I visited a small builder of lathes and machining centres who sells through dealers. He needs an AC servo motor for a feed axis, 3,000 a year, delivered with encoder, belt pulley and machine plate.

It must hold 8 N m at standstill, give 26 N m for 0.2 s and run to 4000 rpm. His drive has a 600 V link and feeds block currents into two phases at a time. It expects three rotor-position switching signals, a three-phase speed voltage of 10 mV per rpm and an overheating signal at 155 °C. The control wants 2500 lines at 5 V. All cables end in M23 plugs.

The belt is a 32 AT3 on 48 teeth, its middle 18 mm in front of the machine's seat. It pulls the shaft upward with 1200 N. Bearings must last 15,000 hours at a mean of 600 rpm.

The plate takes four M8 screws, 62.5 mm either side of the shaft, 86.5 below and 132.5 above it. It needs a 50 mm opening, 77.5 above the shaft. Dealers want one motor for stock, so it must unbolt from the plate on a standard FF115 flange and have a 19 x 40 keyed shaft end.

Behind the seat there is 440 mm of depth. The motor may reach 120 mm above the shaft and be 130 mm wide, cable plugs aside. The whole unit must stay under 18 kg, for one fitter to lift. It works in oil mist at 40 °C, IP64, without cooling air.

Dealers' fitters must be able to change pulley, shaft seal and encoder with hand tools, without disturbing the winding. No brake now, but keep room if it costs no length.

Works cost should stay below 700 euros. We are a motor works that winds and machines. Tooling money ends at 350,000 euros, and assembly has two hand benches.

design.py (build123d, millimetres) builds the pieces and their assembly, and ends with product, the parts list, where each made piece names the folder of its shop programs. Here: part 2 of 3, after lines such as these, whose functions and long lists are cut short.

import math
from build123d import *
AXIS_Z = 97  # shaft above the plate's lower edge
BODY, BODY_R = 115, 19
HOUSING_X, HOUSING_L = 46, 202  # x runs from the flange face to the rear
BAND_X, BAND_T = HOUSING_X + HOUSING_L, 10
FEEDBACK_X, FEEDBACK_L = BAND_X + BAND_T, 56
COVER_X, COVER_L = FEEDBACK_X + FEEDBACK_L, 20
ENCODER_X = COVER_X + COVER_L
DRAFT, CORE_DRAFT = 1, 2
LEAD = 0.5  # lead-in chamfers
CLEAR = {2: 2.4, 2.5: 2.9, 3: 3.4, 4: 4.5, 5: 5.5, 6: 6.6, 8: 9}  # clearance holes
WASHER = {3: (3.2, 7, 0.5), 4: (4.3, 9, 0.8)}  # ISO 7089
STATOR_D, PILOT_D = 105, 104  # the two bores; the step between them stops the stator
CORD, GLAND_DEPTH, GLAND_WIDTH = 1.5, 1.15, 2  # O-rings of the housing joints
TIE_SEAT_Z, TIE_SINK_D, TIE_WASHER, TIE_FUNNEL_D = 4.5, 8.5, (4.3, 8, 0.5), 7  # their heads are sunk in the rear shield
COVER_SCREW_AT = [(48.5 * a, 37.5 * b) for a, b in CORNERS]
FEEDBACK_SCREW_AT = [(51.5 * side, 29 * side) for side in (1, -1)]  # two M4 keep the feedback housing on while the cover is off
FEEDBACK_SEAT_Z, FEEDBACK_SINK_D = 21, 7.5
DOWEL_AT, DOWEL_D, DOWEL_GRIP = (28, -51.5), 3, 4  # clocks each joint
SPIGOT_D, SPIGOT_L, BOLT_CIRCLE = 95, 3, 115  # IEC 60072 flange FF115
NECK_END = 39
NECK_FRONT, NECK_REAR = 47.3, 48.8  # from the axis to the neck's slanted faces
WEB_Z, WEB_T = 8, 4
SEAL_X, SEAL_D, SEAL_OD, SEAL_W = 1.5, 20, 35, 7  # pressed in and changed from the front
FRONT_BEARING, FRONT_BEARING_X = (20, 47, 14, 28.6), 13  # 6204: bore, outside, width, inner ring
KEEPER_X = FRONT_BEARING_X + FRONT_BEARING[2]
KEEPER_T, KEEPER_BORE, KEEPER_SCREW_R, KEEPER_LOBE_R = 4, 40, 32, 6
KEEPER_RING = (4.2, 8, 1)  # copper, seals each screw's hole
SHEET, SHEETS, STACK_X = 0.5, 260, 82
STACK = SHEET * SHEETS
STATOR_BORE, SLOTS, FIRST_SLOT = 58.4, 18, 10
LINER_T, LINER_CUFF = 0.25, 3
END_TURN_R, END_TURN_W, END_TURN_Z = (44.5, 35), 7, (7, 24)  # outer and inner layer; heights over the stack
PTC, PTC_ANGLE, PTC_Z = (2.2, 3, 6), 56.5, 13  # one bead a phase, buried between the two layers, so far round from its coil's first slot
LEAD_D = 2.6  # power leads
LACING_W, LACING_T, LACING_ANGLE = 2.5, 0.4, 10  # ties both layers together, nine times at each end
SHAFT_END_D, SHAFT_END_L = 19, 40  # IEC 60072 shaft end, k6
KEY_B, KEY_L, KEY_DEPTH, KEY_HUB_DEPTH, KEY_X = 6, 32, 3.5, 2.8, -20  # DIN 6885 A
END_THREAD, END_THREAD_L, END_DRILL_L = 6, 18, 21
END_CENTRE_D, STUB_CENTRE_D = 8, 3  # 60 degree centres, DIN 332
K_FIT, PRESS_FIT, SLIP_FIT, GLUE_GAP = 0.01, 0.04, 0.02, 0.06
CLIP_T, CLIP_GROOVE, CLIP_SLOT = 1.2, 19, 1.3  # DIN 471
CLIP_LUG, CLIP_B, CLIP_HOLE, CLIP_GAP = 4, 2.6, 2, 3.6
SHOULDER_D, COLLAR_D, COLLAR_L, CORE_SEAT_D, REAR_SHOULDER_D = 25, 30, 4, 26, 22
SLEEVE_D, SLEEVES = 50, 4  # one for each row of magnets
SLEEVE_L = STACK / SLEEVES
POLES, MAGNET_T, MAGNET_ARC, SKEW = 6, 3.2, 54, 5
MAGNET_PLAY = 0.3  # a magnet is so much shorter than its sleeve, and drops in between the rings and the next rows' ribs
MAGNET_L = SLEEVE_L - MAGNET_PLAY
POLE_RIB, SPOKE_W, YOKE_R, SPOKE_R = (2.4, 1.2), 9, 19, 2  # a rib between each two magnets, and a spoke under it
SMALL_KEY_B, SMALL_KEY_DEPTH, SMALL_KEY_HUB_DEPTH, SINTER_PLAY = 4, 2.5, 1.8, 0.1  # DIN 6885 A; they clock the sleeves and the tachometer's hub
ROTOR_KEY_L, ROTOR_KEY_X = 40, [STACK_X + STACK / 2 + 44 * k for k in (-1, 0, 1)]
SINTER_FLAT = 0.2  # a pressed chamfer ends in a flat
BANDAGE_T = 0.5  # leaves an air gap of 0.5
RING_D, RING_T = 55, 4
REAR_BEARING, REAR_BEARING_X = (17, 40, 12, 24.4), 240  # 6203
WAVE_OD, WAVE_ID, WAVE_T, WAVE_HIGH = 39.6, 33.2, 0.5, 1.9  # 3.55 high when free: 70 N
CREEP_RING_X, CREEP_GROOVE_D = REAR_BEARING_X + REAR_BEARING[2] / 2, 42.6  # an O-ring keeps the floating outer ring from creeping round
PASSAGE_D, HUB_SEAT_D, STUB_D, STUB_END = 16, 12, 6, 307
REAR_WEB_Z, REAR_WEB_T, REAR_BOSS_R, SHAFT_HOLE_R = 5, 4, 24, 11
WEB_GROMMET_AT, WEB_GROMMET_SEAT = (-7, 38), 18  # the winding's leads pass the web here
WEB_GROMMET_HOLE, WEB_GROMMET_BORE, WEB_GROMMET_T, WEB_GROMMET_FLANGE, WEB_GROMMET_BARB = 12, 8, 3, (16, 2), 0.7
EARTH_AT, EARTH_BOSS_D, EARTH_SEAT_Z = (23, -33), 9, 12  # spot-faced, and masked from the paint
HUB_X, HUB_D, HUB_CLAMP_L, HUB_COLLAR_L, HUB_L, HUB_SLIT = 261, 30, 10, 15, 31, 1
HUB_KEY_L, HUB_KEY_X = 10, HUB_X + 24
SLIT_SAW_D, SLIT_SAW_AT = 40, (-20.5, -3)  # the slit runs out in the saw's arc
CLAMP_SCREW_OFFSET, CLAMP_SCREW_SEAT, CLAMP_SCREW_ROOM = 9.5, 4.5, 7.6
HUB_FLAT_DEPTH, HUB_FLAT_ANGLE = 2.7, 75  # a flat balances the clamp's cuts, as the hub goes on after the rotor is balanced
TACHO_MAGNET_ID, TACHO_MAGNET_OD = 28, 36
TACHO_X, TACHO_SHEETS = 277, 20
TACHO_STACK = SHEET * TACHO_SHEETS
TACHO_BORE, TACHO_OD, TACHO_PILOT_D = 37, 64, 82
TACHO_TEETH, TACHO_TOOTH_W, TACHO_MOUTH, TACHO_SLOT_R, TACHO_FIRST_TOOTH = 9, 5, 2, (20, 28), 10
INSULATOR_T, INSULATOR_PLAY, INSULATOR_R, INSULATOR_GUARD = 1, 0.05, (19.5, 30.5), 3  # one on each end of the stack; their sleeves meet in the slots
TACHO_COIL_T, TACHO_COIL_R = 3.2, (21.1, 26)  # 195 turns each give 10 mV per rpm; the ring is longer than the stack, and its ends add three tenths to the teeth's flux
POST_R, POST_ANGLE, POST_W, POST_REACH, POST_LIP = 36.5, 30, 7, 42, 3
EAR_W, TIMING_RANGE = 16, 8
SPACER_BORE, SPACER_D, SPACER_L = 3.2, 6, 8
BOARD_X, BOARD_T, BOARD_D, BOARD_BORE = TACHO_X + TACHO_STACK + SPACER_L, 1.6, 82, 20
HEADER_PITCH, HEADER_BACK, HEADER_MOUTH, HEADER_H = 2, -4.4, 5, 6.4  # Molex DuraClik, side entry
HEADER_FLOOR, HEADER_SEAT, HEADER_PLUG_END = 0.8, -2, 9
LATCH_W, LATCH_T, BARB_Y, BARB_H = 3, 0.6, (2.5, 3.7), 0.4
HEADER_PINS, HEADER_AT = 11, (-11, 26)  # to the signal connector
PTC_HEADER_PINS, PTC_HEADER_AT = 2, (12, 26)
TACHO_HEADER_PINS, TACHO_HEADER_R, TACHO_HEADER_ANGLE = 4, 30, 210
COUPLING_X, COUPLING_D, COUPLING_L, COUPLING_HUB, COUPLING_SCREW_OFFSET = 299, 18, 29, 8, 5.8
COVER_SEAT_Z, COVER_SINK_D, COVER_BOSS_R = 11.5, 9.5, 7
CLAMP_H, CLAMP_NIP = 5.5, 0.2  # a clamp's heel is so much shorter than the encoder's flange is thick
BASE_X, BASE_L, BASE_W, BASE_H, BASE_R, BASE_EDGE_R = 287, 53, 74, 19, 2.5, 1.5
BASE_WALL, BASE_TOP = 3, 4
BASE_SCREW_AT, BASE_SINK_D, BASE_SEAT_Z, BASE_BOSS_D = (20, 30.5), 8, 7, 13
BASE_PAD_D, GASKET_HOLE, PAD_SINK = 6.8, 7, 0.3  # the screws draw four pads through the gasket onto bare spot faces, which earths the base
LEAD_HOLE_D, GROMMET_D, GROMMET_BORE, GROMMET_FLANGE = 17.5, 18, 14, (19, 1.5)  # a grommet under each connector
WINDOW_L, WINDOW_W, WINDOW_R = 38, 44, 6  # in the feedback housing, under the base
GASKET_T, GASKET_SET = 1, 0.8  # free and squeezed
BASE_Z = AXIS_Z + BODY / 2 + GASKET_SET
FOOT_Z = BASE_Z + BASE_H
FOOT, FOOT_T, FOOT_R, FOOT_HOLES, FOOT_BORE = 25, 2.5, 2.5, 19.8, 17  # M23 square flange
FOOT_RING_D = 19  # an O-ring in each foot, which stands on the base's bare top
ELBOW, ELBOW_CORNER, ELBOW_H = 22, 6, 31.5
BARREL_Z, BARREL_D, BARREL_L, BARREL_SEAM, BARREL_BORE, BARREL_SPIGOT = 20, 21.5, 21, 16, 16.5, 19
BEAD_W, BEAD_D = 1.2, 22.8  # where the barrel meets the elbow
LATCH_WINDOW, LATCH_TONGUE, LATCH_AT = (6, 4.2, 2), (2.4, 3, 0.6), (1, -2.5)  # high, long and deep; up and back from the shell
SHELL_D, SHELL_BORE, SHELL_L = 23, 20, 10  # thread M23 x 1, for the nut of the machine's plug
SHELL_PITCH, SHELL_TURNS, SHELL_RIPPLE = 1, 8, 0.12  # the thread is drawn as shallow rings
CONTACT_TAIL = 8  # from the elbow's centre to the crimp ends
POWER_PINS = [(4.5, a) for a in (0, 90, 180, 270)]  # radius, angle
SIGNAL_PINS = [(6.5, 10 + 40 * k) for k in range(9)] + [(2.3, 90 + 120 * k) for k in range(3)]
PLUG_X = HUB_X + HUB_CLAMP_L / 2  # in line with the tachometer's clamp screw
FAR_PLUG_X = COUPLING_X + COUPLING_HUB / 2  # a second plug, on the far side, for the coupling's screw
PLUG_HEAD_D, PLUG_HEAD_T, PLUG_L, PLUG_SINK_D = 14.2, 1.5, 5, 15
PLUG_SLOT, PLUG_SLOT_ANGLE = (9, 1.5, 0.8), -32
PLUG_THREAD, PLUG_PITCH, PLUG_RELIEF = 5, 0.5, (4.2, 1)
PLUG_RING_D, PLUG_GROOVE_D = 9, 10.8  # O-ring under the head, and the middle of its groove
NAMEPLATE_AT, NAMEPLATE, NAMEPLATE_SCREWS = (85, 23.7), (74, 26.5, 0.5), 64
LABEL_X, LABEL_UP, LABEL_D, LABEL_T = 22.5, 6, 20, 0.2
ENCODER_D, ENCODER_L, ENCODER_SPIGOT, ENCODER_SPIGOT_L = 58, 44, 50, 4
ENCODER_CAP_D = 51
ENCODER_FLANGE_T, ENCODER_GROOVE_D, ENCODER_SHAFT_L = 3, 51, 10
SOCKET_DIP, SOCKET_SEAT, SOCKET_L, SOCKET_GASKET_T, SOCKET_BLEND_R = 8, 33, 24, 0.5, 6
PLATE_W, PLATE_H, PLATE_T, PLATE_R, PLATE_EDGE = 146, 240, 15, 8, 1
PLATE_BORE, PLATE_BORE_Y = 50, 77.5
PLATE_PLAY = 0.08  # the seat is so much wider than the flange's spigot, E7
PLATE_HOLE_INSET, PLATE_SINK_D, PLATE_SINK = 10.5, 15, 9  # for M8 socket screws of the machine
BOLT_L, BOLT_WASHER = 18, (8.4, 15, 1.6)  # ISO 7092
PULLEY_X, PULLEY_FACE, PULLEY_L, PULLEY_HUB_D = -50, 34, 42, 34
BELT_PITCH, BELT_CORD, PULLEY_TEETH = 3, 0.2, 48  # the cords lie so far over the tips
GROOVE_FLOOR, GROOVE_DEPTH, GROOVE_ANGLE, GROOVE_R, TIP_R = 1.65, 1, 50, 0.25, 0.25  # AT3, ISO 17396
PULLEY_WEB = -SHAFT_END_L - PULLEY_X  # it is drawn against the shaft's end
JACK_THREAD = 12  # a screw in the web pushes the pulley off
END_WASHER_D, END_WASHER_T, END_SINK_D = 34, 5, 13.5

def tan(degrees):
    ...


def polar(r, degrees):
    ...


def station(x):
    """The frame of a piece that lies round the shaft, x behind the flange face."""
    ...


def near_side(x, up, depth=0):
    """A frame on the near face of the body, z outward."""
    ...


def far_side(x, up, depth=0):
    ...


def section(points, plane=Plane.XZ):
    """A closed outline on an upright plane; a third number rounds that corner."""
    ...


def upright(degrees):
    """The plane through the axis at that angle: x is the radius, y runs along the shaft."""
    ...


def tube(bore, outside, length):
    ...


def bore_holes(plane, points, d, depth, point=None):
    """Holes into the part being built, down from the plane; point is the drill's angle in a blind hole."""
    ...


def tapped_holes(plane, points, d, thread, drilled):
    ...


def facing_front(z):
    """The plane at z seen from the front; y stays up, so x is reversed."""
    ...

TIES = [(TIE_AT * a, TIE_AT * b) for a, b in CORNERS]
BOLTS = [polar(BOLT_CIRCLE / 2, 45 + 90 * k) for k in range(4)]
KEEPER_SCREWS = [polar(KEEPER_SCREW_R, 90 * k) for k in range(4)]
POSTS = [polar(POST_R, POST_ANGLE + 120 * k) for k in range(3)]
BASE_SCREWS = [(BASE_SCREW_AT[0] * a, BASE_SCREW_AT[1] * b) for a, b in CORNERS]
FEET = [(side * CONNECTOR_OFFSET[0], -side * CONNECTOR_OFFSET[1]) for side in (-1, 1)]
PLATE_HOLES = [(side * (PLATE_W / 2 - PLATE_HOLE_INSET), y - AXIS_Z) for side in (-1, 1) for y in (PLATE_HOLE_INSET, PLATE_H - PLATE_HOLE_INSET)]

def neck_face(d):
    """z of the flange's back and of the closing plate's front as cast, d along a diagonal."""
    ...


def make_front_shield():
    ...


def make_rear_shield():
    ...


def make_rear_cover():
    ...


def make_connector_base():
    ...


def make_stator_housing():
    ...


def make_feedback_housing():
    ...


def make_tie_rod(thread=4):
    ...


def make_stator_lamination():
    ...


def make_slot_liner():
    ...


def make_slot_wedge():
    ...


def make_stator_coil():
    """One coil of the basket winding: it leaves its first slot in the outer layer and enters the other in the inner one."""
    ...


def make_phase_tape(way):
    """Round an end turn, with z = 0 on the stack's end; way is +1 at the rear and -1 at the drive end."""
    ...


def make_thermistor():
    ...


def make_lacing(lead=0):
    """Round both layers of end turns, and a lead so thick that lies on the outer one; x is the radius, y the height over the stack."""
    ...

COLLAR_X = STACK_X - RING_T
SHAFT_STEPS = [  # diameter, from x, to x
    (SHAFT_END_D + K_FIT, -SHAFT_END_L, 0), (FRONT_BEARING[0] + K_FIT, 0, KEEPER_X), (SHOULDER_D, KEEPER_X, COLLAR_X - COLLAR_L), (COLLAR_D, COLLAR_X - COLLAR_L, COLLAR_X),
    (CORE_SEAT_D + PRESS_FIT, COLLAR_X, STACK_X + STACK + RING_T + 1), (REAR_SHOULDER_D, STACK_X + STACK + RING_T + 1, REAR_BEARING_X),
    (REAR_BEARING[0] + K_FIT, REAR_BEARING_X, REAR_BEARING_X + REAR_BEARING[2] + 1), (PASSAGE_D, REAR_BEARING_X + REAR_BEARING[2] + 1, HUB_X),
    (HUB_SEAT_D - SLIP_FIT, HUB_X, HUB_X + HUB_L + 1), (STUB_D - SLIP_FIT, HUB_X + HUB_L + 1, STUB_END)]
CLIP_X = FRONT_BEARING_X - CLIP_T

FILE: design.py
KEYWAYS = [  # middle x, floor from the axis, length, width; all face +y
    (KEY_X, SHAFT_END_D / 2 - KEY_DEPTH, KEY_L, KEY_B), *[(x, CORE_SEAT_D / 2 - SMALL_KEY_DEPTH, ROTOR_KEY_L, SMALL_KEY_B) for x in ROTOR_KEY_X],
    (HUB_KEY_X, HUB_SEAT_D / 2 - SMALL_KEY_DEPTH, HUB_KEY_L, SMALL_KEY_B)]


def shaft_outline():
    """(radius, z) from the drive end to the stub. Every seat starts with a lead-in; a step of half a millimetre is all lead-in."""
    points, radii = [], [0, *[d / 2 for d, _, _ in SHAFT_STEPS], 0]
    for (d, z0, z1), before, after in zip(SHAFT_STEPS, radii, radii[2:]):
        r = d / 2
        points += [(r, z0)] if before > r else [(r, z0 + 2 * LEAD)] if r - before < 0.6 else [(r - 0.4, z0), (r, z0 + 0.8)]
        points += [(r, z1)] if after > r or d == COLLAR_D else [(r, z1 - 2 * LEAD)] if r - after < 0.6 else [(r, z1 - 0.8), (r - 0.4, z1)]
    return points


def make_shaft():
    with BuildPart() as shaft:
        revolve(section([(0, END_CENTRE_D / 2 / tan(30) - SHAFT_END_L), (END_CENTRE_D / 2, -SHAFT_END_L), *shaft_outline(),
                         (STUB_CENTRE_D / 2, STUB_END), (0, STUB_END - STUB_CENTRE_D / 2 / tan(30))]), Axis.Z)
        groove = FRONT_BEARING_X - CLIP_SLOT
        revolve(section([(CLIP_GROOVE / 2, groove), (SHOULDER_D, groove), (SHOULDER_D, FRONT_BEARING_X), (CLIP_GROOVE / 2, FRONT_BEARING_X)]), Axis.Z, mode=Mode.SUBTRACT)
        for x, floor, length, width in KEYWAYS:
            with BuildSketch(Plane(origin=(0, floor, x), x_dir=(0, 0, 1), z_dir=(0, 1, 0))):
                SlotOverall(length, width)
            extrude(amount=width, mode=Mode.SUBTRACT)
        tapped_holes(facing_front(-SHAFT_END_L), [(0, 0)], END_THREAD, END_THREAD_L, END_DRILL_L)
    return shaft.part


def bush(bore, outside, length, edge=LEAD):
    """The section of a turned ring with all four edges broken."""
    a, b = bore / 2, outside / 2
    return [(a + edge, 0), (b - edge, 0), (b, edge), (b, length - edge), (b - edge, length), (a + edge, length), (a, length - edge), (a, edge)]


def pressed_lead_in(bore, face, way):
    """What a punch takes off the mouth of a sintered bore; way points into the piece."""
    r = bore / 2 + SINTER_FLAT
    return section([(0, face), (r + LEAD, face), (r, face + way * LEAD), (0, face + way * LEAD)])


def sleeve_section(bore):
    """The magnets lie between the ribs, one of them on +x. Its two keyways, from either end, set a sleeve to each of the four steps of the skew."""
    width, high = POLE_RIB
    with BuildSketch() as pockets:
        Circle(YOKE_R)
        with PolarLocations(0, POLES // 2, 180 / POLES - SKEW, 180):
            Rectangle(SLEEVE_D, SPOKE_W, mode=Mode.SUBTRACT)
        fillet([v for v in pockets.vertices() if math.hypot(v.X, v.Y) > bore / 2], SPOKE_R)
    with BuildSketch() as sleeve:
        Circle((SLEEVE_D - GLUE_GAP) / 2)
        with PolarLocations(SLEEVE_D / 2, POLES, 180 / POLES):
            RectangleRounded(2 * high, width, 0.4)
        Circle(bore / 2, mode=Mode.SUBTRACT)
        add(pockets.sketch, mode=Mode.SUBTRACT)
        for angle in (90 - SKEW / 2, 270 - 3 * SKEW / 2):
            with PolarLocations(CORE_SEAT_D / 2, 1, angle):
                RectangleRounded(2 * SMALL_KEY_HUB_DEPTH, SMALL_KEY_B + SINTER_PLAY, 0.3, mode=Mode.SUBTRACT)
    return sleeve.sketch


def make_rotor_sleeve(bore=CORE_SEAT_D):
    outline = sleeve_section(bore)
    with BuildPart() as sleeve:
        extrude(outline, SLEEVE_L / 2, both=True)
        for way in (-1, 1):
            revolve(pressed_lead_in(CORE_SEAT_D, -way * SLEEVE_L / 2, way), Axis.Z, mode=Mode.SUBTRACT)
    return sleeve.part


def make_balance_ring():
    with BuildPart() as ring:
        revolve(section(bush(CORE_SEAT_D, RING_D, RING_T)), Axis.Z)
    return ring.part


def make_magnet():
    a, b, length = SLEEVE_D / 2, SLEEVE_D / 2 + MAGNET_T, MAGNET_L
    with BuildPart() as magnet:
        revolve(section([(a, 0), (b, 0), (b, length), (a, length)], upright(-MAGNET_ARC / 2)), Axis.Z, MAGNET_ARC)
    return magnet.part


def make_rotor_bandage():
    return tube(SLEEVE_D + 2 * MAGNET_T, SLEEVE_D + 2 * (MAGNET_T + BANDAGE_T), STACK)


def make_bearing_keeper():
    side = KEEPER_SCREW_R * math.sqrt(2) + 2 * KEEPER_LOBE_R
    with BuildPart() as keeper:
        with BuildSketch():
            RectangleRounded(side, side, KEEPER_LOBE_R, rotation=45)
            Circle(KEEPER_BORE / 2, mode=Mode.SUBTRACT)
        extrude(amount=KEEPER_T)
        bore_holes(Plane.XY.offset(KEEPER_T), KEEPER_SCREWS, 4, KEEPER_T)
    return keeper.part


# ================================================================ tachometer and rotor position sensor
HUB_OUTLINE = [(HUB_D / 2 - LEAD, 0), (HUB_D / 2, LEAD), (HUB_D / 2, HUB_COLLAR_L), ((TACHO_MAGNET_ID - GLUE_GAP) / 2, HUB_COLLAR_L),
               ((TACHO_MAGNET_ID - GLUE_GAP) / 2, HUB_L - LEAD), ((TACHO_MAGNET_ID - GLUE_GAP) / 2 - LEAD, HUB_L)]


def make_tacho_hub():
    r, screw = HUB_SEAT_D / 2, [(HUB_CLAMP_L / 2, -CLAMP_SCREW_OFFSET)]
    side = Plane(origin=(-HUB_D / 2, 0, 0), x_dir=(0, 0, 1), z_dir=(-1, 0, 0))
    with BuildPart() as hub:
        revolve(section([(r, LEAD), (r + LEAD, 0), *HUB_OUTLINE, (r + LEAD, HUB_L), (r, HUB_L - LEAD)]), Axis.Z)
        with BuildSketch():  # keyway, opposite the slit
            Rectangle(SMALL_KEY_B, r + SMALL_KEY_HUB_DEPTH, align=(Align.CENTER, Align.MIN))
        extrude(amount=HUB_L, mode=Mode.SUBTRACT)
        with BuildSketch(Plane.XY.offset(HUB_CLAMP_L)):  # the cross cut frees the jaws of the clamp
            Rectangle(HUB_D + 2, HUB_D, align=(Align.CENTER, Align.MAX))
        extrude(amount=HUB_SLIT, mode=Mode.SUBTRACT)
        with BuildSketch(Plane.YZ):
            with Locations(SLIT_SAW_AT):
                Circle(SLIT_SAW_D / 2)
        extrude(amount=HUB_SLIT / 2, both=True, mode=Mode.SUBTRACT)
        bore_holes(side, screw, CLAMP_SCREW_ROOM, HUB_D / 2 - CLAMP_SCREW_SEAT)
        bore_holes(side, screw, CLEAR[4], HUB_D / 2)
        bore_holes(side, screw, 4, HUB_D)
        with BuildSketch():  # balancing flat
            with PolarLocations(HUB_D / 2, 1, HUB_FLAT_ANGLE):
                Rectangle(2 * HUB_FLAT_DEPTH, HUB_D)
        extrude(amount=HUB_CLAMP_L, mode=Mode.SUBTRACT)
    return hub.part


def make_tacho_magnet():
    return tube(TACHO_MAGNET_ID, TACHO_MAGNET_OD, HUB_L - HUB_COLLAR_L)


def timing_slots():
    """In the tachometer's ears and in the Hall board; they are the same from either side."""
    with BuildSketch() as slots:
        with PolarLocations(POST_R, 3, POST_ANGLE):
            SlotCenterToCenter(POST_R * math.radians(TIMING_RANGE), CLEAR[3], rotation=90)
    return slots.sketch


def make_tacho_lamination():
    with BuildSketch() as slots:
        Circle(TACHO_SLOT_R[1])
        Circle(TACHO_SLOT_R[0], mode=Mode.SUBTRACT)
        with PolarLocations(TACHO_SLOT_R[0], TACHO_TEETH, TACHO_FIRST_TOOTH):
            Rectangle(TACHO_SLOT_R[0], TACHO_TOOTH_W, mode=Mode.SUBTRACT)
    with BuildPart() as sheet:
        with BuildSketch():
            with PolarLocations(POST_R, 3, POST_ANGLE):
                Rectangle(EAR_W, EAR_W)
            Circle(TACHO_PILOT_D / 2 - 0.05, mode=Mode.INTERSECT)
            Circle(TACHO_OD / 2)
            Circle(TACHO_BORE / 2, mode=Mode.SUBTRACT)
            add(slots.sketch, mode=Mode.SUBTRACT)
            with PolarLocations(TACHO_SLOT_R[0], TACHO_TEETH, TACHO_FIRST_TOOTH + 180 / TACHO_TEETH):
                Rectangle(2 * TACHO_MOUTH + 1, TACHO_MOUTH, mode=Mode.SUBTRACT)
            add(timing_slots(), mode=Mode.SUBTRACT)
        extrude(amount=SHEET)
    return sheet.part


COIL_SEAT = (TACHO_TOOTH_W + 2 * (INSULATOR_PLAY + INSULATOR_T), TACHO_STACK + 2 * INSULATOR_T, INSULATOR_T)  # an insulated tooth: width, length, corners


def make_tacho_insulator():
    """Lies on the stack's end at z = 0, with a tooth on +x; its sleeves reach down into the slots, and a guard keeps the coils from the rotor."""
    t, deep = INSULATOR_T, TACHO_STACK / 2 - 0.1
    lean, tooth = deep * tan(DRAFT / 2), TACHO_TOOTH_W / 2 + INSULATOR_PLAY
    inner, outer = TACHO_SLOT_R[0] + INSULATOR_PLAY, TACHO_SLOT_R[1] - INSULATOR_PLAY
    tips = [(INSULATOR_R[0], 0), (inner, 0), (inner + lean, -deep), (inner + t - lean, -deep), (inner + t, 0), (inner + t - lean, t + INSULATOR_GUARD), (INSULATOR_R[0] + lean, t + INSULATOR_GUARD)]
    yoke = [(INSULATOR_R[1], 0), (outer, 0), (outer - lean, -deep), (outer - t + lean, -deep), (outer - t, 0), (outer - t, t), (INSULATOR_R[1], t)]
    saddle = [(tooth + t - lean, -deep), (tooth + t, 0), (tooth + t - 0.01, t, t - 0.05)]
    mouth = [(TACHO_MOUTH / 2 + lean, -deep), (TACHO_MOUTH / 2, 0), (TACHO_MOUTH / 2 + lean, deep)]
    across = lambda half, r, angle: section([(-y, z, *rest) for y, z, *rest in half] + half[::-1], Plane.YZ.rotated((0, 0, angle)).offset(r))
    with BuildPart() as insulator:
        for ring in (tips, yoke):
            revolve(section(ring), Axis.Z)
        for angle in range(0, 360, 360 // TACHO_TEETH):
            way, between = (*polar(1, angle), 0), angle + 180 / TACHO_TEETH
            extrude(across(saddle, inner + t / 4, angle), outer - inner - t, dir=way)
            extrude(across([(tooth + lean, -deep), (tooth, 0)], inner - t, angle), outer - inner + 2 * t, dir=way, mode=Mode.SUBTRACT)
            extrude(across(mouth, INSULATOR_R[0] - t, between), 4 * t, dir=(*polar(1, between), 0), mode=Mode.SUBTRACT)
    return insulator.part


def make_tacho_coil():
    width, length, corner = COIL_SEAT
    with BuildPart() as coil:
        with BuildSketch(Plane.YZ.offset(TACHO_COIL_R[0])):
            RectangleRounded(width + 2 * TACHO_COIL_T, length + 2 * TACHO_COIL_T, corner + TACHO_COIL_T)
            RectangleRounded(width, length, corner, mode=Mode.SUBTRACT)
        extrude(amount=TACHO_COIL_R[1] - TACHO_COIL_R[0])
    return coil.part


def make_hall_board():
    """The sensors are on the top side, which faces forward to the magnet ring; the headers are on the other."""
    with BuildPart() as board:
        with BuildSketch():
            Circle(BOARD_D / 2)
            Circle(BOARD_BORE / 2, mode=Mode.SUBTRACT)
            add(timing_slots(), mode=Mode.SUBTRACT)
        extrude(amount=BOARD_T)
    return board.part


FROM_CORNER = (Align.CENTER, Align.MIN, Align.MIN)


def make_header(pins):
    """Its mouth is toward +y."""
    with BuildPart() as header:
        with Locations((0, HEADER_BACK, 0)):
            Box(HEADER_PITCH * (pins + 2), HEADER_MOUTH - HEADER_BACK, HEADER_H, align=FROM_CORNER)
        with Locations((0, HEADER_SEAT, HEADER_FLOOR)):
            Box(HEADER_PITCH * (pins + 1), HEADER_MOUTH - HEADER_SEAT, HEADER_H - 2 * HEADER_FLOOR, align=FROM_CORNER, mode=Mode.SUBTRACT)
        with Locations((0, BARB_Y[0] - 0.1, HEADER_H / 2)):  # window of the latch
            Box(LATCH_W + 0.4, BARB_Y[1] - BARB_Y[0] + 0.2, HEADER_H, align=FROM_CORNER, mode=Mode.SUBTRACT)
    return header.part


def make_header_plug(pins):
    top, root = HEADER_H - HEADER_FLOOR, HEADER_SEAT + 1
    latch = [(root, top - LATCH_T), (HEADER_PLUG_END, top - LATCH_T), (HEADER_PLUG_END, top), (BARB_Y[1], top), (BARB_Y[1], top + BARB_H), (BARB_Y[0], top), (root, top)]
    with BuildPart() as plug:
        with Locations((0, HEADER_SEAT, HEADER_FLOOR)):
            Box(HEADER_PITCH * (pins + 1) - 0.1, HEADER_PLUG_END - HEADER_SEAT, top - HEADER_FLOOR, align=FROM_CORNER)
        with Locations((0, root, top - 2.5 * LATCH_T)):
            Box(LATCH_W + 0.8, 2 * HEADER_PLUG_END, HEADER_H, align=FROM_CORNER, mode=Mode.SUBTRACT)
        extrude(section(latch, Plane.YZ), LATCH_W / 2, both=True)
    return plug.part


# ================================================================ fittings
def make_base_gasket():
    with BuildPart() as gasket:
        with BuildSketch():
            RectangleRounded(BASE_L, BASE_W, BASE_R)
            RectangleRounded(WINDOW_L, WINDOW_W, WINDOW_R, mode=Mode.SUBTRACT)
            with Locations(BASE_SCREWS):
                Circle(GASKET_HOLE / 2, mode=Mode.SUBTRACT)
        extrude(amount=GASKET_T)
    return gasket.part


def foot_outline():
    with BuildSketch() as foot:
        RectangleRounded(FOOT, FOOT, FOOT_R)
        Circle(FOOT_BORE / 2, mode=Mode.SUBTRACT)
        with GridLocations(FOOT_HOLES, FOOT_HOLES, 2, 2):
            Circle(CLEAR[2.5] / 2, mode=Mode.SUBTRACT)
    return foot.sketch


def column_outline():
    with BuildSketch() as column:
        Rectangle(ELBOW, ELBOW)
        chamfer(column.vertices(), ELBOW_CORNER)
    return column.sketch


def thread_rings(mouth):
    """The crests and roots of a shell's thread, up to its mouth."""
    first = mouth - LEAD - SHELL_TURNS * SHELL_PITCH
    return [(SHELL_D / 2 - SHELL_RIPPLE * (k % 2), first + SHELL_PITCH / 2 * k) for k in range(2 * SHELL_TURNS)]


def make_grommet():
    """Pushed up into the base's top, which begins at z = 0."""
    a, b, (flange, thick) = GROMMET_BORE / 2, GROMMET_D / 2, GROMMET_FLANGE
    with BuildPart() as grommet:
        revolve(section([(a, -thick, 0.7), (flange / 2, -thick, 0.7), (flange / 2, 0), (b, 0), (b, BASE_TOP - LEAD), (b - LEAD, BASE_TOP), (a, BASE_TOP, 0.7)]), Axis.Z)
    return grommet.part


def make_web_grommet():
    """Pushed into the web, which begins at z = 0, until its barb springs out behind."""
    a, b, (flange, thick), t = WEB_GROMMET_BORE / 2, WEB_GROMMET_HOLE / 2, WEB_GROMMET_FLANGE, WEB_GROMMET_T
    with BuildPart() as grommet:
        revolve(section([(a, -thick, 0.4), (flange / 2, -thick, 0.8), (flange / 2, 0, 0.8), (b, 0), (b, t), (b + WEB_GROMMET_BARB, t), (b - LEAD, t + thick), (a, t + thick, 0.4)]), Axis.Z)
    return grommet.part


def make_elbow():
    """Angle housing of an M23 receptacle; its barrel goes in from -x."""
    outlet = Plane(origin=(-ELBOW / 2, 0, BARREL_Z), x_dir=(0, 1, 0), z_dir=(-1, 0, 0))
    with BuildPart() as elbow:
        extrude(column_outline(), ELBOW_H)
        chamfer(elbow.edges().group_by(Axis.Z)[-1], 0.4)
        extrude(foot_outline(), FOOT_T)
        with BuildSketch():
            Circle((FOOT_RING_D + CORD + GLAND_WIDTH) / 2)
            Circle((FOOT_RING_D + CORD - GLAND_WIDTH) / 2, mode=Mode.SUBTRACT)
        extrude(amount=GLAND_DEPTH, mode=Mode.SUBTRACT)
        bore_holes(Plane.XY.offset(BARREL_Z), [(0, 0)], FOOT_BORE, BARREL_Z)
        for d, depth in ((BARREL_D, ELBOW_CORNER - 0.5), (BARREL_SPIGOT, ELBOW_CORNER + 1.5), (BARREL_BORE, ELBOW - 5)):
            bore_holes(outlet, [(0, 0)], d, depth)
    return elbow.part


def make_barrel():
    """Along z, back from the threaded mouth."""
    r, seam, shoulder = BARREL_D / 2, BARREL_SEAM - BARREL_L, ELBOW / 2 - ELBOW_CORNER + 0.5 - BARREL_L
    column = column_outline()
    with BuildPart() as barrel:
        with BuildSketch(Plane.XZ.shift_origin((0, 0, -BARREL_L))):  # the bead follows the elbow's faces
            add(column)
            offset(amount=BEAD_W)
            add(column, mode=Mode.SUBTRACT)
        extrude(amount=BEAD_D, both=True)
        revolve(section([(r - 0.5, 0), (BEAD_D / 2, 0), (BEAD_D / 2, shoulder), (r - 0.5, shoulder)]), Axis.Z, mode=Mode.INTERSECT)
        revolve(section([(BARREL_BORE / 2, 0), (r, 0), (r, seam + 0.2), (r - 0.2, seam), (r, seam - 0.2), (r, shoulder), (BARREL_SPIGOT / 2, shoulder),
                         (BARREL_SPIGOT / 2, shoulder - 1.7), (BARREL_SPIGOT / 2 - 0.3, shoulder - 2), (BARREL_BORE / 2, shoulder - 2)]), Axis.Z)
        (high, long, deep), (up, back) = LATCH_WINDOW, LATCH_AT
        with Locations([(side * r, up, back) for side in (-1, 1)]):  # latch windows
            Box(2 * deep, high, long, mode=Mode.SUBTRACT)
        with Locations([(side * (r - (deep + LATCH_TONGUE[2]) / 2), up, back - long / 2) for side in (-1, 1)]):  # and their tongues
            Box(deep - LATCH_TONGUE[2], *LATCH_TONGUE[:2], align=(Align.CENTER, Align.CENTER, Align.MIN))
    return barrel.part


def make_shell():
    """The threaded mouth, along z from the barrel's end."""
    with BuildPart() as shell:
        revolve(section([(BARREL_BORE / 2, 0), (SHELL_D / 2 - LEAD, 0), (SHELL_D / 2, LEAD), *thread_rings(SHELL_L), (SHELL_D / 2, SHELL_L - LEAD), (SHELL_D / 2 - LEAD, SHELL_L),
                         (SHELL_BORE / 2 + 0.3, SHELL_L), (SHELL_BORE / 2, SHELL_L - 0.3), (SHELL_BORE / 2, 1), (BARREL_BORE / 2, 1)]), Axis.Z)
    return shell.part


def make_insert(pins, pin_d, collar=0, back=10):
    with BuildPart() as insert:
        with BuildSketch(Plane.XY.offset(-back)):
            Circle(BARREL_BORE / 2)
        extrude(amount=back + 1)
        with BuildSketch(Plane.XY.offset(1)):
            Circle(SHELL_BORE / 2)
        extrude(amount=1)
        with BuildSketch(Plane.XY.offset(2)):
            if collar:
                Circle(SHELL_BORE / 2)
                Circle(SHELL_BORE / 2 - 1.8, mode=Mode.SUBTRACT)
            with Locations((0, SHELL_BORE / 2 - 1.2 - 1.2 * bool(collar))):  # key
                Rectangle(1.6, 2)
        extrude(amount=collar or SHELL_L - 3)
        bore_holes(Plane.XY.offset(2), [polar(*p) for p in pins], pin_d, back + 2)
    return insert.part


def make_contacts(pins, pin_d, reach, tail=BARREL_L - CONTACT_TAIL):
    with BuildPart() as contacts:
        with BuildSketch(Plane.XY.offset(-tail)):
            with Locations([polar(*p) for p in pins]):
                Circle(pin_d / 2)
        extrude(amount=tail + reach)
        fillet(contacts.edges().group_by(Axis.Z)[-1], 0.4 * pin_d)
    return contacts.part


def make_earth_spring(pin_d, back=10):
    """Behind the insert, from the earth contact to the barrel's bore."""
    radius, angle = POWER_PINS[2]
    with BuildPart() as spring:
        with BuildSketch(Plane.XY.offset(-back)):
            with PolarLocations(radius, 1, angle):
                Circle(pin_d / 2 + 0.6)
                Rectangle(BARREL_BORE, pin_d, align=(Align.MIN, Align.CENTER))
                Circle(pin_d / 2, mode=Mode.SUBTRACT)
            Circle(BARREL_BORE / 2, mode=Mode.INTERSECT)
        extrude(amount=-0.5)
    return spring.part


PLUG_OUTLINE = [(PLUG_THREAD / 2 - 0.4, -PLUG_L), (PLUG_THREAD / 2, -PLUG_L + 0.4), (PLUG_THREAD / 2, -PLUG_RELIEF[1]), (PLUG_RELIEF[0] / 2, -PLUG_RELIEF[1]), (PLUG_RELIEF[0] / 2, 0),
                (PLUG_HEAD_D / 2, 0), (PLUG_HEAD_D / 2, PLUG_HEAD_T - 0.3), (PLUG_HEAD_D / 2 - 0.3, PLUG_HEAD_T)]


def make_access_plug():
    with BuildPart() as plug:
        revolve(section([(0, -PLUG_L), *PLUG_OUTLINE, (0, PLUG_HEAD_T)]), Axis.Z)
        with BuildSketch(Plane.XY.offset(PLUG_HEAD_T)):
            SlotOverall(*PLUG_SLOT[:2])
        extrude(amount=-PLUG_SLOT[2], mode=Mode.SUBTRACT)
    return plug.part


def make_nameplate():
    with BuildPart() as plate:
        with BuildSketch():
            RectangleRounded(*NAMEPLATE[:2], 0.5)
            with GridLocations(NAMEPLATE_SCREWS, 0, 2, 1):
                Circle(CLEAR[2] / 2, mode=Mode.SUBTRACT)
        extrude(amount=NAMEPLATE[2])
    return plate.part


def make_warning_label():
    with BuildPart() as label:
        with BuildSketch():
            Circle(LABEL_D / 2)
        extrude(amount=LABEL_T)
    return label.part


# ================================================================ encoder
SOCKET_Z = ENCODER_L - FOOT / 2


def make_encoder_case():
    """The pad for the socket lies toward +x."""
    r, flange = ENCODER_D / 2, ENCODER_FLANGE_T
    spigot = (ENCODER_SPIGOT - SLIP_FIT) / 2
    with BuildPart() as case:
        revolve(section([(STUB_D / 2 + 0.05, -ENCODER_SPIGOT_L), (spigot - LEAD, -ENCODER_SPIGOT_L), (spigot, LEAD - ENCODER_SPIGOT_L), (spigot, 0), (r, 0), (r, flange),
                         (ENCODER_GROOVE_D / 2, flange), (ENCODER_GROOVE_D / 2, 2 * flange), (r, 2 * flange), (r, ENCODER_L - FOOT), (0, ENCODER_L - FOOT),
                         (0, 4 * flange), (STUB_D / 2 + 0.05, 4 * flange)]), Axis.Z)
        with BuildSketch(Plane.XY.offset(ENCODER_L - FOOT)) as cap:
            Circle(ENCODER_CAP_D / 2)
            Rectangle(SOCKET_SEAT, FOOT, align=(Align.MIN, Align.CENTER))
            fillet(cap.vertices().filter_by_position(Axis.X, r / 2, r), SOCKET_BLEND_R)
        extrude(amount=FOOT)
    return case.part


def make_encoder_shaft():
    with BuildPart() as shaft:
        with BuildSketch(Plane.XY.offset(-ENCODER_SPIGOT_L - ENCODER_SHAFT_L)):
            Circle((STUB_D - SLIP_FIT) / 2)
        extrude(amount=ENCODER_SHAFT_L + ENCODER_SPIGOT_L + 4 * ENCODER_FLANGE_T - 0.1)
        chamfer(shaft.edges().group_by(Axis.Z)[0], LEAD)
    return shaft.part


def make_socket_gasket():
    with BuildPart() as gasket:
        with BuildSketch():
            RectangleRounded(FOOT, FOOT, FOOT_R)
            Circle(FOOT_BORE / 2, mode=Mode.SUBTRACT)
        extrude(amount=SOCKET_GASKET_T)
    return gasket.part


def make_encoder_socket():
    """Straight M23 flange socket with its four screws, along z from its seat."""
    r, mouth = SHELL_D / 2, SOCKET_L - SHELL_L
    with BuildPart() as socket:
        with BuildSketch():
            RectangleRounded(FOOT, FOOT, FOOT_R)
        extrude(amount=FOOT_T)
        revolve(section([(0, FOOT_T), (r - 0.2, FOOT_T), (r - 0.2, 7), (r - 1.2, 7), (r - 1.2, 8.5), (r + 0.5, 8.5), (r + 0.5, 10.5), (r, 11), *thread_rings(SOCKET_L),
                         (r, SOCKET_L - LEAD), (r - LEAD, SOCKET_L), (SHELL_BORE / 2 + 0.3, SOCKET_L), (SHELL_BORE / 2, SOCKET_L - 0.3), (SHELL_BORE / 2, mouth + 1), (BARREL_BORE / 2, mouth + 1), (BARREL_BORE / 2, mouth - 3), (0, mouth - 3)]), Axis.Z)
        with BuildSketch(Plane.XY.offset(FOOT_T)):
            with GridLocations(FOOT_HOLES, FOOT_HOLES, 2, 2):
                Circle(2.2)
        extrude(amount=1.8, taper=10)
        with BuildSketch(Plane.XY.offset(FOOT_T + 1)):
            with GridLocations(FOOT_HOLES, FOOT_HOLES, 2, 2):
                Rectangle(2.6, 0.6)
                Rectangle(0.6, 2.6)
        extrude(amount=1, mode=Mode.SUBTRACT)
    return socket.part


def make_encoder_clamp():
    heel = ENCODER_FLANGE_T - CLAMP_NIP
    with BuildPart() as clamp:
        revolve(section([(CLEAR[3] / 2, 0), (4, 0), (4, heel), (6, heel), (6, CLAMP_H), (CLEAR[3] / 2, CLAMP_H)]), Axis.Z)
    return clamp.part


def make_coupling():
    r, hub, bore = COUPLING_D / 2, COUPLING_HUB, STUB_D / 2
    folds = [(r - 0.5 - 2 * (k % 2 == 0), hub + (COUPLING_L - 2 * hub) * k / 10) for k in range(11)]
    with BuildPart() as coupling:
        revolve(section([(bore, LEAD), (bore + LEAD, 0), (r, 0), (r, hub), *folds, (r, COUPLING_L - hub), (r, COUPLING_L), (bore + LEAD, COUPLING_L), (bore, COUPLING_L - LEAD),
                         (bore, COUPLING_L - hub), (r - 3, COUPLING_L - hub), (r - 3, hub), (bore, hub)]), Axis.Z)
        for z in (hub / 2, COUPLING_L - hub / 2):  # slits and sunk heads of the two clamp screws
            with Locations((r, 0, z)):
                Box(2 * r, 0.8, hub, mode=Mode.SUBTRACT)
            top = Plane(origin=(0, r, 0), x_dir=(0, 0, 1), z_dir=(0, 1, 0))
            bore_holes(top, [(z, COUPLING_SCREW_OFFSET)], 5, r - 2)
            with BuildSketch(top.offset(2 - r)):
                with Locations((z, COUPLING_SCREW_OFFSET)):
                    Circle(2.25)
                    RegularPolygon(1, 6, major_radius=False, mode=Mode.SUBTRACT)
            extrude(amount=2.5)
    return coupling.part


# ================================================================ machine plate and pulley
PLATE_BORES = [(SPIGOT_D + PLATE_PLAY, (0, 0)), (PLATE_BORE, (0, PLATE_BORE_Y))]

def make_mounting_plate():
    """The motor sits on z = 0."""
    with BuildPart() as plate:
        with BuildSketch():
            with Locations((0, PLATE_H / 2 - AXIS_Z)):
                RectangleRounded(PLATE_W, PLATE_H, PLATE_R)
        extrude(amount=-PLATE_T)
        chamfer(plate.faces().filter_by(Plane.XY).edges(), PLATE_EDGE)
        for d, centre in PLATE_BORES:
            bore_holes(Plane.XY, [centre], d, PLATE_T)
        chamfer([rim for face in plate.faces().filter_by(Plane.XY) for bore in face.inner_wires() for rim in bore.edges()], LEAD)
        with Locations(PLATE_HOLES):
            CounterBoreHole(CLEAR[8] / 2, PLATE_SINK_D / 2, PLATE_SINK)
        bore_holes(Plane.XY, BOLTS, 8, PLATE_T)
    return plate.part


PULLEY_R = BELT_PITCH * PULLEY_TEETH / math.tau - BELT_CORD


def pulley_section():
    floor = PULLEY_R - GROOVE_DEPTH
    flank = [(floor, GROOVE_FLOOR / 2, GROOVE_R), (PULLEY_R, GROOVE_FLOOR / 2 + GROOVE_DEPTH * tan(GROOVE_ANGLE / 2))]
    groove = section([(x, -y, *r) for x, y, *r in flank] + flank[::-1], Plane.XY)
    with BuildSketch() as teeth:
        Circle(PULLEY_R)
        with PolarLocations(0, PULLEY_TEETH, 180 / PULLEY_TEETH):
            add(groove, mode=Mode.SUBTRACT)
        fillet([v for v in teeth.vertices() if math.hypot(v.X, v.Y) > PULLEY_R - 0.01 and abs(v.Y) > 0.01], TIP_R)
    return teeth.sketch


def pulley_bore(bore):
    with BuildSketch() as keyed:
        Circle(bore / 2)
        with Locations((SHAFT_END_D / 2, 0)):
            RectangleRounded(2 * KEY_HUB_DEPTH, KEY_B, 0.3)
    return keyed.sketch


def make_pulley(bore=SHAFT_END_D, web_hole=JACK_THREAD):
    teeth, keyed = pulley_section(), pulley_bore(bore)
    with BuildPart() as pulley:
        extrude(teeth, PULLEY_FACE)
        with BuildSketch():
            Circle(PULLEY_HUB_D / 2)
        extrude(amount=PULLEY_L)
        with BuildSketch(Plane.XY.offset(PULLEY_WEB)):
            add(keyed)
        extrude(amount=PULLEY_L, mode=Mode.SUBTRACT)
        revolve(pressed_lead_in(SHAFT_END_D, PULLEY_L, -1), Axis.Z, mode=Mode.SUBTRACT)
        bore_holes(Plane.XY.offset(PULLEY_WEB), [(0, 0)], web_hole, PULLEY_WEB)
    return pulley.part


def make_end_washer():
    sink = (END_SINK_D - CLEAR[6]) / 2
    with BuildPart() as washer:
        revolve(section([(CLEAR[6] / 2, 0), (END_WASHER_D / 2, 0), (END_WASHER_D / 2, END_WASHER_T - LEAD), (END_WASHER_D / 2 - LEAD, END_WASHER_T),
                         (END_SINK_D / 2, END_WASHER_T), (CLEAR[6] / 2, END_WASHER_T - sink)]), Axis.Z)
    return washer.part


# ================================================================ standard parts
def shank(d, length, top=0):
    return [(d / 2, top), (d / 2, 0.12 * d - length), (0.38 * d, -length), (0, -length)]


def make_cap_screw(d, length):
    """ISO 4762."""
    head, key = {3: (5.5, 2.5), 4: (7, 3), 5: (8.5, 4)}[d]
    with BuildPart() as screw:
        revolve(section([(0, d), (0.45 * head, d), (head / 2, 0.9 * d), (head / 2, 0), *shank(d, length)]), Axis.Z)
        with BuildSketch(Plane.XY.offset(d)):
            RegularPolygon(key / 2, 6, major_radius=False)
        extrude(amount=-0.55 * d, mode=Mode.SUBTRACT)
    return screw.part


def make_pan_screw(d, length, slotted=False):
    """ISO 7045, or ISO 1580 with a slot."""
    head, high = {2: (4, 1.3), 2.5: (5, 2.1), 4: (8, 3.1)}[d]
    with BuildPart() as screw:
        revolve(section([(0, high), (0.3 * head, high), (head / 2, 0.45 * high), (head / 2, 0), *shank(d, length)]), Axis.Z)
        with BuildSketch(Plane.XY.offset(high)):
            Rectangle(head + 1 if slotted else d, d / 4)
            if not slotted:
                Rectangle(d / 4, d)
        extrude(amount=-high / 2, mode=Mode.SUBTRACT)
    return screw.part


def make_countersunk_screw(d=END_THREAD, length=30, head=13.4, key=4):
    """ISO 10642."""
    with BuildPart() as screw:
        revolve(section([(0, 0), (head / 2, 0), *shank(d, length, (d - head) / 2)]), Axis.Z)
        with BuildSketch():
            RegularPolygon(key / 2, 6, major_radius=False)
        extrude(amount=-2.6, mode=Mode.SUBTRACT)
    return screw.part


def hexagon(flats, high):
    corner = flats / math.sqrt(3)
    with BuildPart() as head:
        with BuildSketch():
            RegularPolygon(corner, 6)
        extrude(amount=high)
        revolve(section([(0, 0), (flats / 2, 0), (corner + 0.1, 0.15 * high), (corner + 0.1, 0.85 * high), (flats / 2, high), (0, high)]), Axis.Z, mode=Mode.INTERSECT)
    return head.part


def make_flange_bolt(d=8, length=BOLT_L):
    """ISO 4017."""
    with BuildPart() as bolt:
        add(hexagon(13, 5.3))
        revolve(section([(0, 0), *shank(d, length)]), Axis.Z)
    return bolt.part


def make_tie_nut():
    """ISO 4032."""
    with BuildPart() as nut:
        add(hexagon(7, 3.2))
        Hole(2)
    return nut.part


def make_pin(d, length):
    with BuildPart() as pin:
        Cylinder(d / 2, length, align=(Align.CENTER, Align.CENTER, Align.MIN))
        chamfer(pin.edges().filter_by(GeomType.CIRCLE), d / 10)
    return pin.part


def make_o_ring(bore):
    with BuildPart() as ring:
        Torus((bore + CORD) / 2, CORD / 2)
    return ring.part


def make_shaft_seal():
    """The sprung lip faces inward and the dust lip outward; the room between them is packed with grease."""
    r, h, w = SEAL_D / 2, (SEAL_OD - SEAL_D) / 2, SEAL_W
    ring = [(0.93, 0), (1, 0.1), (1, 0.9), (0.93, 1), (0.76, 1), (0.72, 0.95), (0.72, 0.28)]
    lip = [(0.3, 0.28), (0.25, 0.42), (0.3, 0.56), (0.3, 0.76), (0.36, 0.8), (0.36, 0.88), (0.3, 0.95), (0.23, 0.95), (0, 0.72), (0.205, 0.28), (0.16, 0.2), (0, 0.1), (0, 0.04), (0.2, 0.08), (0.25, 0)]
    with BuildPart() as seal:
        revolve(section([(r + a * h, b * w) for a, b in ring] + [(r + a * w, b * w) for a, b in lip]), Axis.Z)
    return seal.part


def make_wave_washer():
    wave = (WAVE_HIGH - WAVE_T) / 2
    rims = [Edge.make_spline([(*polar(d / 2, a), wave + wave * math.cos(math.radians(3 * a))) for a in range(0, 360, 10)], periodic=True) for d in (WAVE_ID, WAVE_OD)]
    with BuildPart() as washer:
        extrude(Face.make_surface_from_curves(*rims), amount=WAVE_T, dir=(0, 0, 1))
    return washer.part


def make_circlip():
    inner, across = CLIP_GROOVE / 2, (CLIP_GAP + CLIP_LUG) / 2
    down = math.sqrt((inner + CLIP_LUG - CLIP_HOLE) ** 2 - across**2)
    with BuildPart() as ring:
        with BuildSketch() as flat:
            with Locations((0, 0.2 * CLIP_B)):
                Circle(inner + 0.8 * CLIP_B)
            with Locations((-across, -0.6 * inner), (across, -0.6 * inner)):
                Rectangle(CLIP_LUG, inner + CLIP_LUG, align=(Align.CENTER, Align.MAX))
            Circle(inner + CLIP_LUG, mode=Mode.INTERSECT)
            Circle(inner, mode=Mode.SUBTRACT)
            Rectangle(CLIP_GAP, inner + 2 * CLIP_LUG, align=(Align.CENTER, Align.MAX), mode=Mode.SUBTRACT)
            fillet(flat.vertices(), 0.15 * CLIP_B)
            with Locations((-across, -down), (across, -down)):
                Circle(CLIP_HOLE / 2, mode=Mode.SUBTRACT)
        extrude(amount=CLIP_T)
    return ring.part


def make_key(length, width):
    with BuildPart() as key:
        with BuildSketch():
            SlotOverall(length, width)
        extrude(amount=width)
        chamfer(key.edges().group_by(Axis.Z)[0] + key.edges().group_by(Axis.Z)[-1], width / 20)
    return key.part


LUG_T, LUG_BARREL, LUG_NECK, LUG_END = 0.8, 3.9, 6.2, 11
LOCK_WASHER = (4.1, 7.6, 0.9)  # DIN 127 B, pressed flat


def make_lock_washer():
    with BuildPart() as washer:
        add(tube(*LOCK_WASHER))
        with Locations(Location((LOCK_WASHER[1] / 2, 0, LOCK_WASHER[2] / 2), (30, 0, 0))):
            Box(LOCK_WASHER[1] / 2, 0.3, 4 * LOCK_WASHER[2], mode=Mode.SUBTRACT)
    return washer.part


def make_earth_lug():
    with BuildPart() as lug:
        with BuildSketch():
            Circle(4)
            Rectangle(LUG_NECK + 0.6, 0.85 * LUG_BARREL, align=(Align.MIN, Align.CENTER))
            Circle(2.15, mode=Mode.SUBTRACT)
        extrude(amount=LUG_T)
        with BuildSketch(Plane.YZ.offset(LUG_NECK)):
            with Locations((0, LUG_BARREL / 2)):
                Circle(LUG_BARREL / 2)
                Circle(LUG_BARREL / 2 - LUG_T, mode=Mode.SUBTRACT)
        extrude(amount=LUG_END - LUG_NECK)
    return lug.part


# ================================================================ assembly
if __name__ == "__main__":
    FORWARD = Rot(0, 180, 0)  # turns a piece's +z toward the shaft end, y still up
    lamination, liner, wedge, coil, magnet = make_stator_lamination(), make_slot_liner(), make_slot_wedge(), make_stator_coil(), make_magnet()
    tacho_sheet, tacho_coil, sleeve, ring = make_tacho_lamination(), make_tacho_coil(), make_rotor_sleeve(), make_balance_ring()
    elbow, barrel, shell, foot_ring, clamp = make_elbow(), make_barrel(), make_shell(), make_o_ring(FOOT_RING_D), make_encoder_clamp()
    bolt, rod, nut, dowel, o_ring = make_flange_bolt(), make_tie_rod(), make_tie_nut(), make_pin(DOWEL_D, 2 * DOWEL_GRIP), make_o_ring(PILOT_D)
    keeper_screw, cover_screw, feedback_screw, base_screw, tacho_screw, clamp_screw = (make_cap_screw(*size) for size in ((4, 25), (5, 80), (4, 30), (4, 16), (3, 25), (3, 12)))
    bead, lead_lacing, lacing, rear_tape, front_tape = make_thermistor(), make_lacing(LEAD_D), make_lacing(), make_phase_tape(1), make_phase_tape(-1)
    grommet, plug, plug_ring, insulator, rotor_key = make_grommet(), make_access_plug(), make_o_ring(PLUG_RING_D), make_tacho_insulator(), make_key(ROTOR_KEY_L, SMALL_KEY_B)
    keeper_ring, bolt_washer, tie_washer, nut_washer, board_washer = (tube(*size) for size in (KEEPER_RING, BOLT_WASHER, TIE_WASHER, WASHER[4], WASHER[3]))
    foot_screw, plate_screw, spacer = make_pan_screw(2.5, 8), make_pan_screw(2, 5, slotted=True), tube(SPACER_BORE, SPACER_D, SPACER_L)

    slot_angles = [FIRST_SLOT + 360 / SLOTS * k for k in range(SLOTS)]
    firsts = slot_angles[1::2]  # a coil begins in the outer layer and ends in the inner one
    teeth = [TACHO_FIRST_TOOTH + 360 / TACHO_TEETH * k for k in range(TACHO_TEETH)]
    skews = [SKEW * (row - (SLEEVES - 1) / 2) for row in range(SLEEVES)]
    keyways = [Pos(x, 0, AXIS_Z + floor) for x, floor, _, _ in KEYWAYS]
    base = Pos(BASE_X, 0, BASE_Z)
    power, signal = (Pos(BASE_X + x, y, FOOT_Z) for x, y in FEET)
    mouth = Plane(origin=(-BARREL_L, 0, BARREL_Z), x_dir=(0, -1, 0), z_dir=(-1, 0, 0)).location
    encoder = station(ENCODER_X) * Rot(0, 0, 180 + SOCKET_DIP)
    socket = encoder * Plane(origin=(SOCKET_SEAT + SOCKET_GASKET_T, 0, SOCKET_Z), x_dir=(0, 1, 0), z_dir=(1, 0, 0)).location
    socket_mouth = socket * Pos(0, 0, SOCKET_L - SHELL_L)
    board_back = station(BOARD_X + BOARD_T)
    header, ptc_header = board_back * Pos(*HEADER_AT), board_back * Pos(*PTC_HEADER_AT)
    tacho_header = board_back * Rot(0, 0, TACHO_HEADER_ANGLE - 90) * Pos(0, TACHO_HEADER_R)
    lug = station(BAND_X + EARTH_SEAT_Z) * Pos(*EARTH_AT) * Rot(0, 0, 90)
    neck_slope = (NECK_REAR - NECK_FRONT) / (neck_face(NECK_REAR)[1] - neck_face(NECK_FRONT)[0])
    label = station(LABEL_X) * Rot(0, 0, 135) * Pos(NECK_FRONT + (LABEL_X - neck_face(NECK_FRONT)[0]) * neck_slope, -LABEL_UP) * Rot(0, 90 + math.degrees(math.atan(neck_slope)), 0)
    rear_heads, front_heads = ([station(x) * Rot(0, 0, a) for a in firsts] for x in (STACK_X + STACK, STACK_X))
    phases = rear_heads[:3]  # the first coil of each phase
    beads = [phase * Rot(0, 0, PTC_ANGLE) * Pos(END_TURN_R[1] + (END_TURN_W + PTC[0]) / 2, 0, PTC_Z) for phase in phases]
    plugs = [near_side(PLUG_X, -CLAMP_SCREW_OFFSET, PLUG_HEAD_T), far_side(FAR_PLUG_X, -COUPLING_SCREW_OFFSET, PLUG_HEAD_T)]

    assembly = Compound(children=[
        station(0) * make_front_shield(),  # Front shield-1
        station(HOUSING_X) * make_stator_housing(),  # Stator housing-1
        station(BAND_X) * make_rear_shield(),  # Rear shield-1
        station(FEEDBACK_X) * make_feedback_housing(),  # Feedback housing-1
        station(COVER_X) * make_rear_cover(),  # Rear cover-1
        station(HOUSING_X + GLAND_DEPTH / 2) * make_o_ring(STATOR_D),  # Front O-ring-1
        *[station(x) * o_ring for x in (BAND_X - GLAND_DEPTH / 2, FEEDBACK_X + GLAND_DEPTH / 2, COVER_X - GLAND_DEPTH / 2)],  # Housing O-ring
        *[station(x - DOWEL_GRIP) * Pos(*DOWEL_AT) * dowel for x in (HOUSING_X, COVER_X)],  # Dowel
        station(BAND_X - DOWEL_GRIP) * Pos(*DOWEL_AT) * make_pin(DOWEL_D, BAND_T + 2 * DOWEL_GRIP),  # Long dowel-1
        *[station(BAND_X + TIE_SEAT_Z) * Pos(*p) * tie_washer for p in TIES],  # Tie rod washer
        *[station(BAND_X + TIE_SEAT_Z + TIE_WASHER[2]) * Pos(*p) * rod for p in TIES],  # Tie rod
        *[station(NECK_END) * Pos(*p) * FORWARD * nut_washer for p in TIES],  # Tie nut washer
        *[station(NECK_END - WASHER[4][2]) * Pos(*p) * FORWARD * nut for p in TIES],  # Tie nut
        *[station(FEEDBACK_X + FEEDBACK_SEAT_Z) * Pos(*p) * feedback_screw for p in FEEDBACK_SCREW_AT],  # Feedback screw
        *[station(COVER_X + COVER_SEAT_Z) * Pos(*p) * cover_screw for p in COVER_SCREW_AT],  # Cover screw

        *[station(STACK_X + SHEET * k) * lamination for k in range(SHEETS)],  # Stator lamination
        *[station(STACK_X - LINER_CUFF) * Rot(0, 0, a) * liner for a in slot_angles],  # Slot liner
        *[station(STACK_X - LINER_CUFF) * Rot(0, 0, a) * wedge for a in slot_angles],  # Slot wedge
        *[station(STACK_X + STACK / 2) * Rot(0, 0, a) * coil for a in firsts],  # Stator coil
        *[head * rear_tape for head in rear_heads],  # Rear phase tape
        *[head * front_tape for head in front_heads],  # Front phase tape
        *[place * bead for place in beads],  # Thermistor
        *[head * Rot(0, 0, LACING_ANGLE) * Rot(90, 0, 0) * lead_lacing for head in phases],  # Lacing
        *[head * Rot(0, 0, LACING_ANGLE) * Rot(90 * way, 0, 0) * lacing for way, heads in ((1, rear_heads[len(phases):]), (-1, front_heads)) for head in heads],  # Head lacing

        station(0) * make_shaft(),  # Shaft-1
        *[place * rotor_key for place in keyways[1:-1]],  # Rotor key
        *[station(STACK_X + SLEEVE_L * (row + 0.5)) * Rot(0, 0, skew) * Rot(0, 180 * (skew < 0), 0) * Rot(0, 0, 180 * (abs(skew) > SKEW)) * sleeve for row, skew in enumerate(skews)],  # Rotor sleeve
        *[station(x) * ring for x in (COLLAR_X, STACK_X + STACK)],  # Balance ring
        *[station(STACK_X + SLEEVE_L * row + MAGNET_PLAY / 2) * Rot(0, 0, 360 / POLES * pole + skew) * magnet for row, skew in enumerate(skews) for pole in range(POLES)],  # Magnet
        station(STACK_X) * make_rotor_bandage(),  # Rotor bandage-1
        station(FRONT_BEARING_X) * tube(FRONT_BEARING[0], FRONT_BEARING[3], FRONT_BEARING[2]),  # Front bearing inner ring-1
        station(FRONT_BEARING_X) * tube(FRONT_BEARING[3] + 0.1, FRONT_BEARING[1], FRONT_BEARING[2]),  # Front bearing outer ring-1
        station(REAR_BEARING_X) * tube(REAR_BEARING[0], REAR_BEARING[3], REAR_BEARING[2]),  # Rear bearing inner ring-1
        station(REAR_BEARING_X) * tube(REAR_BEARING[3] + 0.1, REAR_BEARING[1], REAR_BEARING[2]),  # Rear bearing outer ring-1
        station(CLIP_X) * make_circlip(),  # Circlip-1
        station(KEEPER_X) * make_bearing_keeper(),  # Bearing keeper-1
        *[station(WEB_Z) * Pos(*p) * FORWARD * keeper_ring for p in KEEPER_SCREWS],  # Keeper screw seal
        *[station(WEB_Z - KEEPER_RING[2]) * Pos(*p) * FORWARD * keeper_screw for p in KEEPER_SCREWS],  # Keeper screw
        station(SEAL_X) * make_shaft_seal(),  # Shaft seal-1
        station(REAR_BEARING_X + REAR_BEARING[2]) * make_wave_washer(),  # Wave washer-1
        station(CREEP_RING_X) * make_o_ring(REAR_BEARING[1] - 0.5),  # Bearing O-ring-1
        station(BAND_X + REAR_WEB_Z) * Pos(*WEB_GROMMET_AT) * make_web_grommet(),  # Web grommet-1

        keyways[-1] * make_key(HUB_KEY_L, SMALL_KEY_B),  # Hub key-1
        station(HUB_X) * make_tacho_hub(),  # Tacho hub-1
        station(HUB_X + HUB_COLLAR_L) * make_tacho_magnet(),  # Tacho magnet-1
        near_side(PLUG_X, -CLAMP_SCREW_OFFSET, BODY / 2 - CLAMP_SCREW_SEAT) * make_cap_screw(4, 12),  # Hub screw-1
        *[station(TACHO_X + SHEET * k) * tacho_sheet for k in range(TACHO_SHEETS)],  # Tacho lamination
        *[station(x) * Rot(0, 0, TACHO_FIRST_TOOTH) * Rot(turn, 0, 0) * insulator for x, turn in ((TACHO_X, 180), (TACHO_X + TACHO_STACK, 0))],  # Tacho insulator
        *[station(TACHO_X + TACHO_STACK / 2) * Rot(0, 0, a) * tacho_coil for a in teeth],  # Tacho coil
        *[station(TACHO_X + TACHO_STACK) * Pos(*p) * spacer for p in POSTS],  # Board spacer
        board_back * FORWARD * make_hall_board(),  # Hall board-1
        header * make_header(HEADER_PINS),  # Header-1
        header * make_header_plug(HEADER_PINS),  # Header plug-1
        tacho_header * make_header(TACHO_HEADER_PINS),  # Tacho header-1
        tacho_header * make_header_plug(TACHO_HEADER_PINS),  # Tacho plug-1
        ptc_header * make_header(PTC_HEADER_PINS),  # Thermistor header-1
        ptc_header * make_header_plug(PTC_HEADER_PINS),  # Thermistor plug-1
        *[board_back * Pos(*p) * board_washer for p in POSTS],  # Tacho washer
        *[board_back * Pos(*p, WASHER[3][2]) * tacho_screw for p in POSTS],  # Tacho screw
        lug * make_earth_lug(),  # Earth lug-1
        lug * Pos(0, 0, LUG_T) * make_lock_washer(),  # Earth washer-1
        lug * Pos(0, 0, LUG_T + LOCK_WASHER[2]) * make_pan_screw(4, 8),  # Earth screw-1

        Pos(BASE_X, 0, BASE_Z - (GASKET_T + GASKET_SET) / 2) * make_base_gasket(),  # Base gasket-1
        base * make_connector_base(),  # Connector base-1
        *[base * Pos(*p, BASE_H - BASE_TOP) * grommet for p in FEET],  # Grommet
        *[base * Pos(*p, BASE_SEAT_Z) * base_screw for p in BASE_SCREWS],  # Base screw
        *[foot * Pos(0, 0, GLAND_DEPTH / 2) * foot_ring for foot in (power, signal)],  # Connector gasket
        *[foot * elbow for foot in (power, signal)],  # Connector elbow
        power * mouth * barrel,  # Power connector barrel-1
        power * mouth * shell,  # Power connector shell-1
        power * mouth * make_insert(POWER_PINS, 2, collar=SHELL_L - 0.5),  # Power connector insert-1
        power * mouth * make_contacts(POWER_PINS, 2, SHELL_L - 0.5),  # Power connector contacts-1
        power * mouth * make_earth_spring(2),  # Power connector earth spring-1
        signal * mouth * barrel,  # Signal connector barrel-1
        signal * mouth * shell,  # Signal connector shell-1
        signal * mouth * make_insert(SIGNAL_PINS, 1),  # Signal connector insert-1
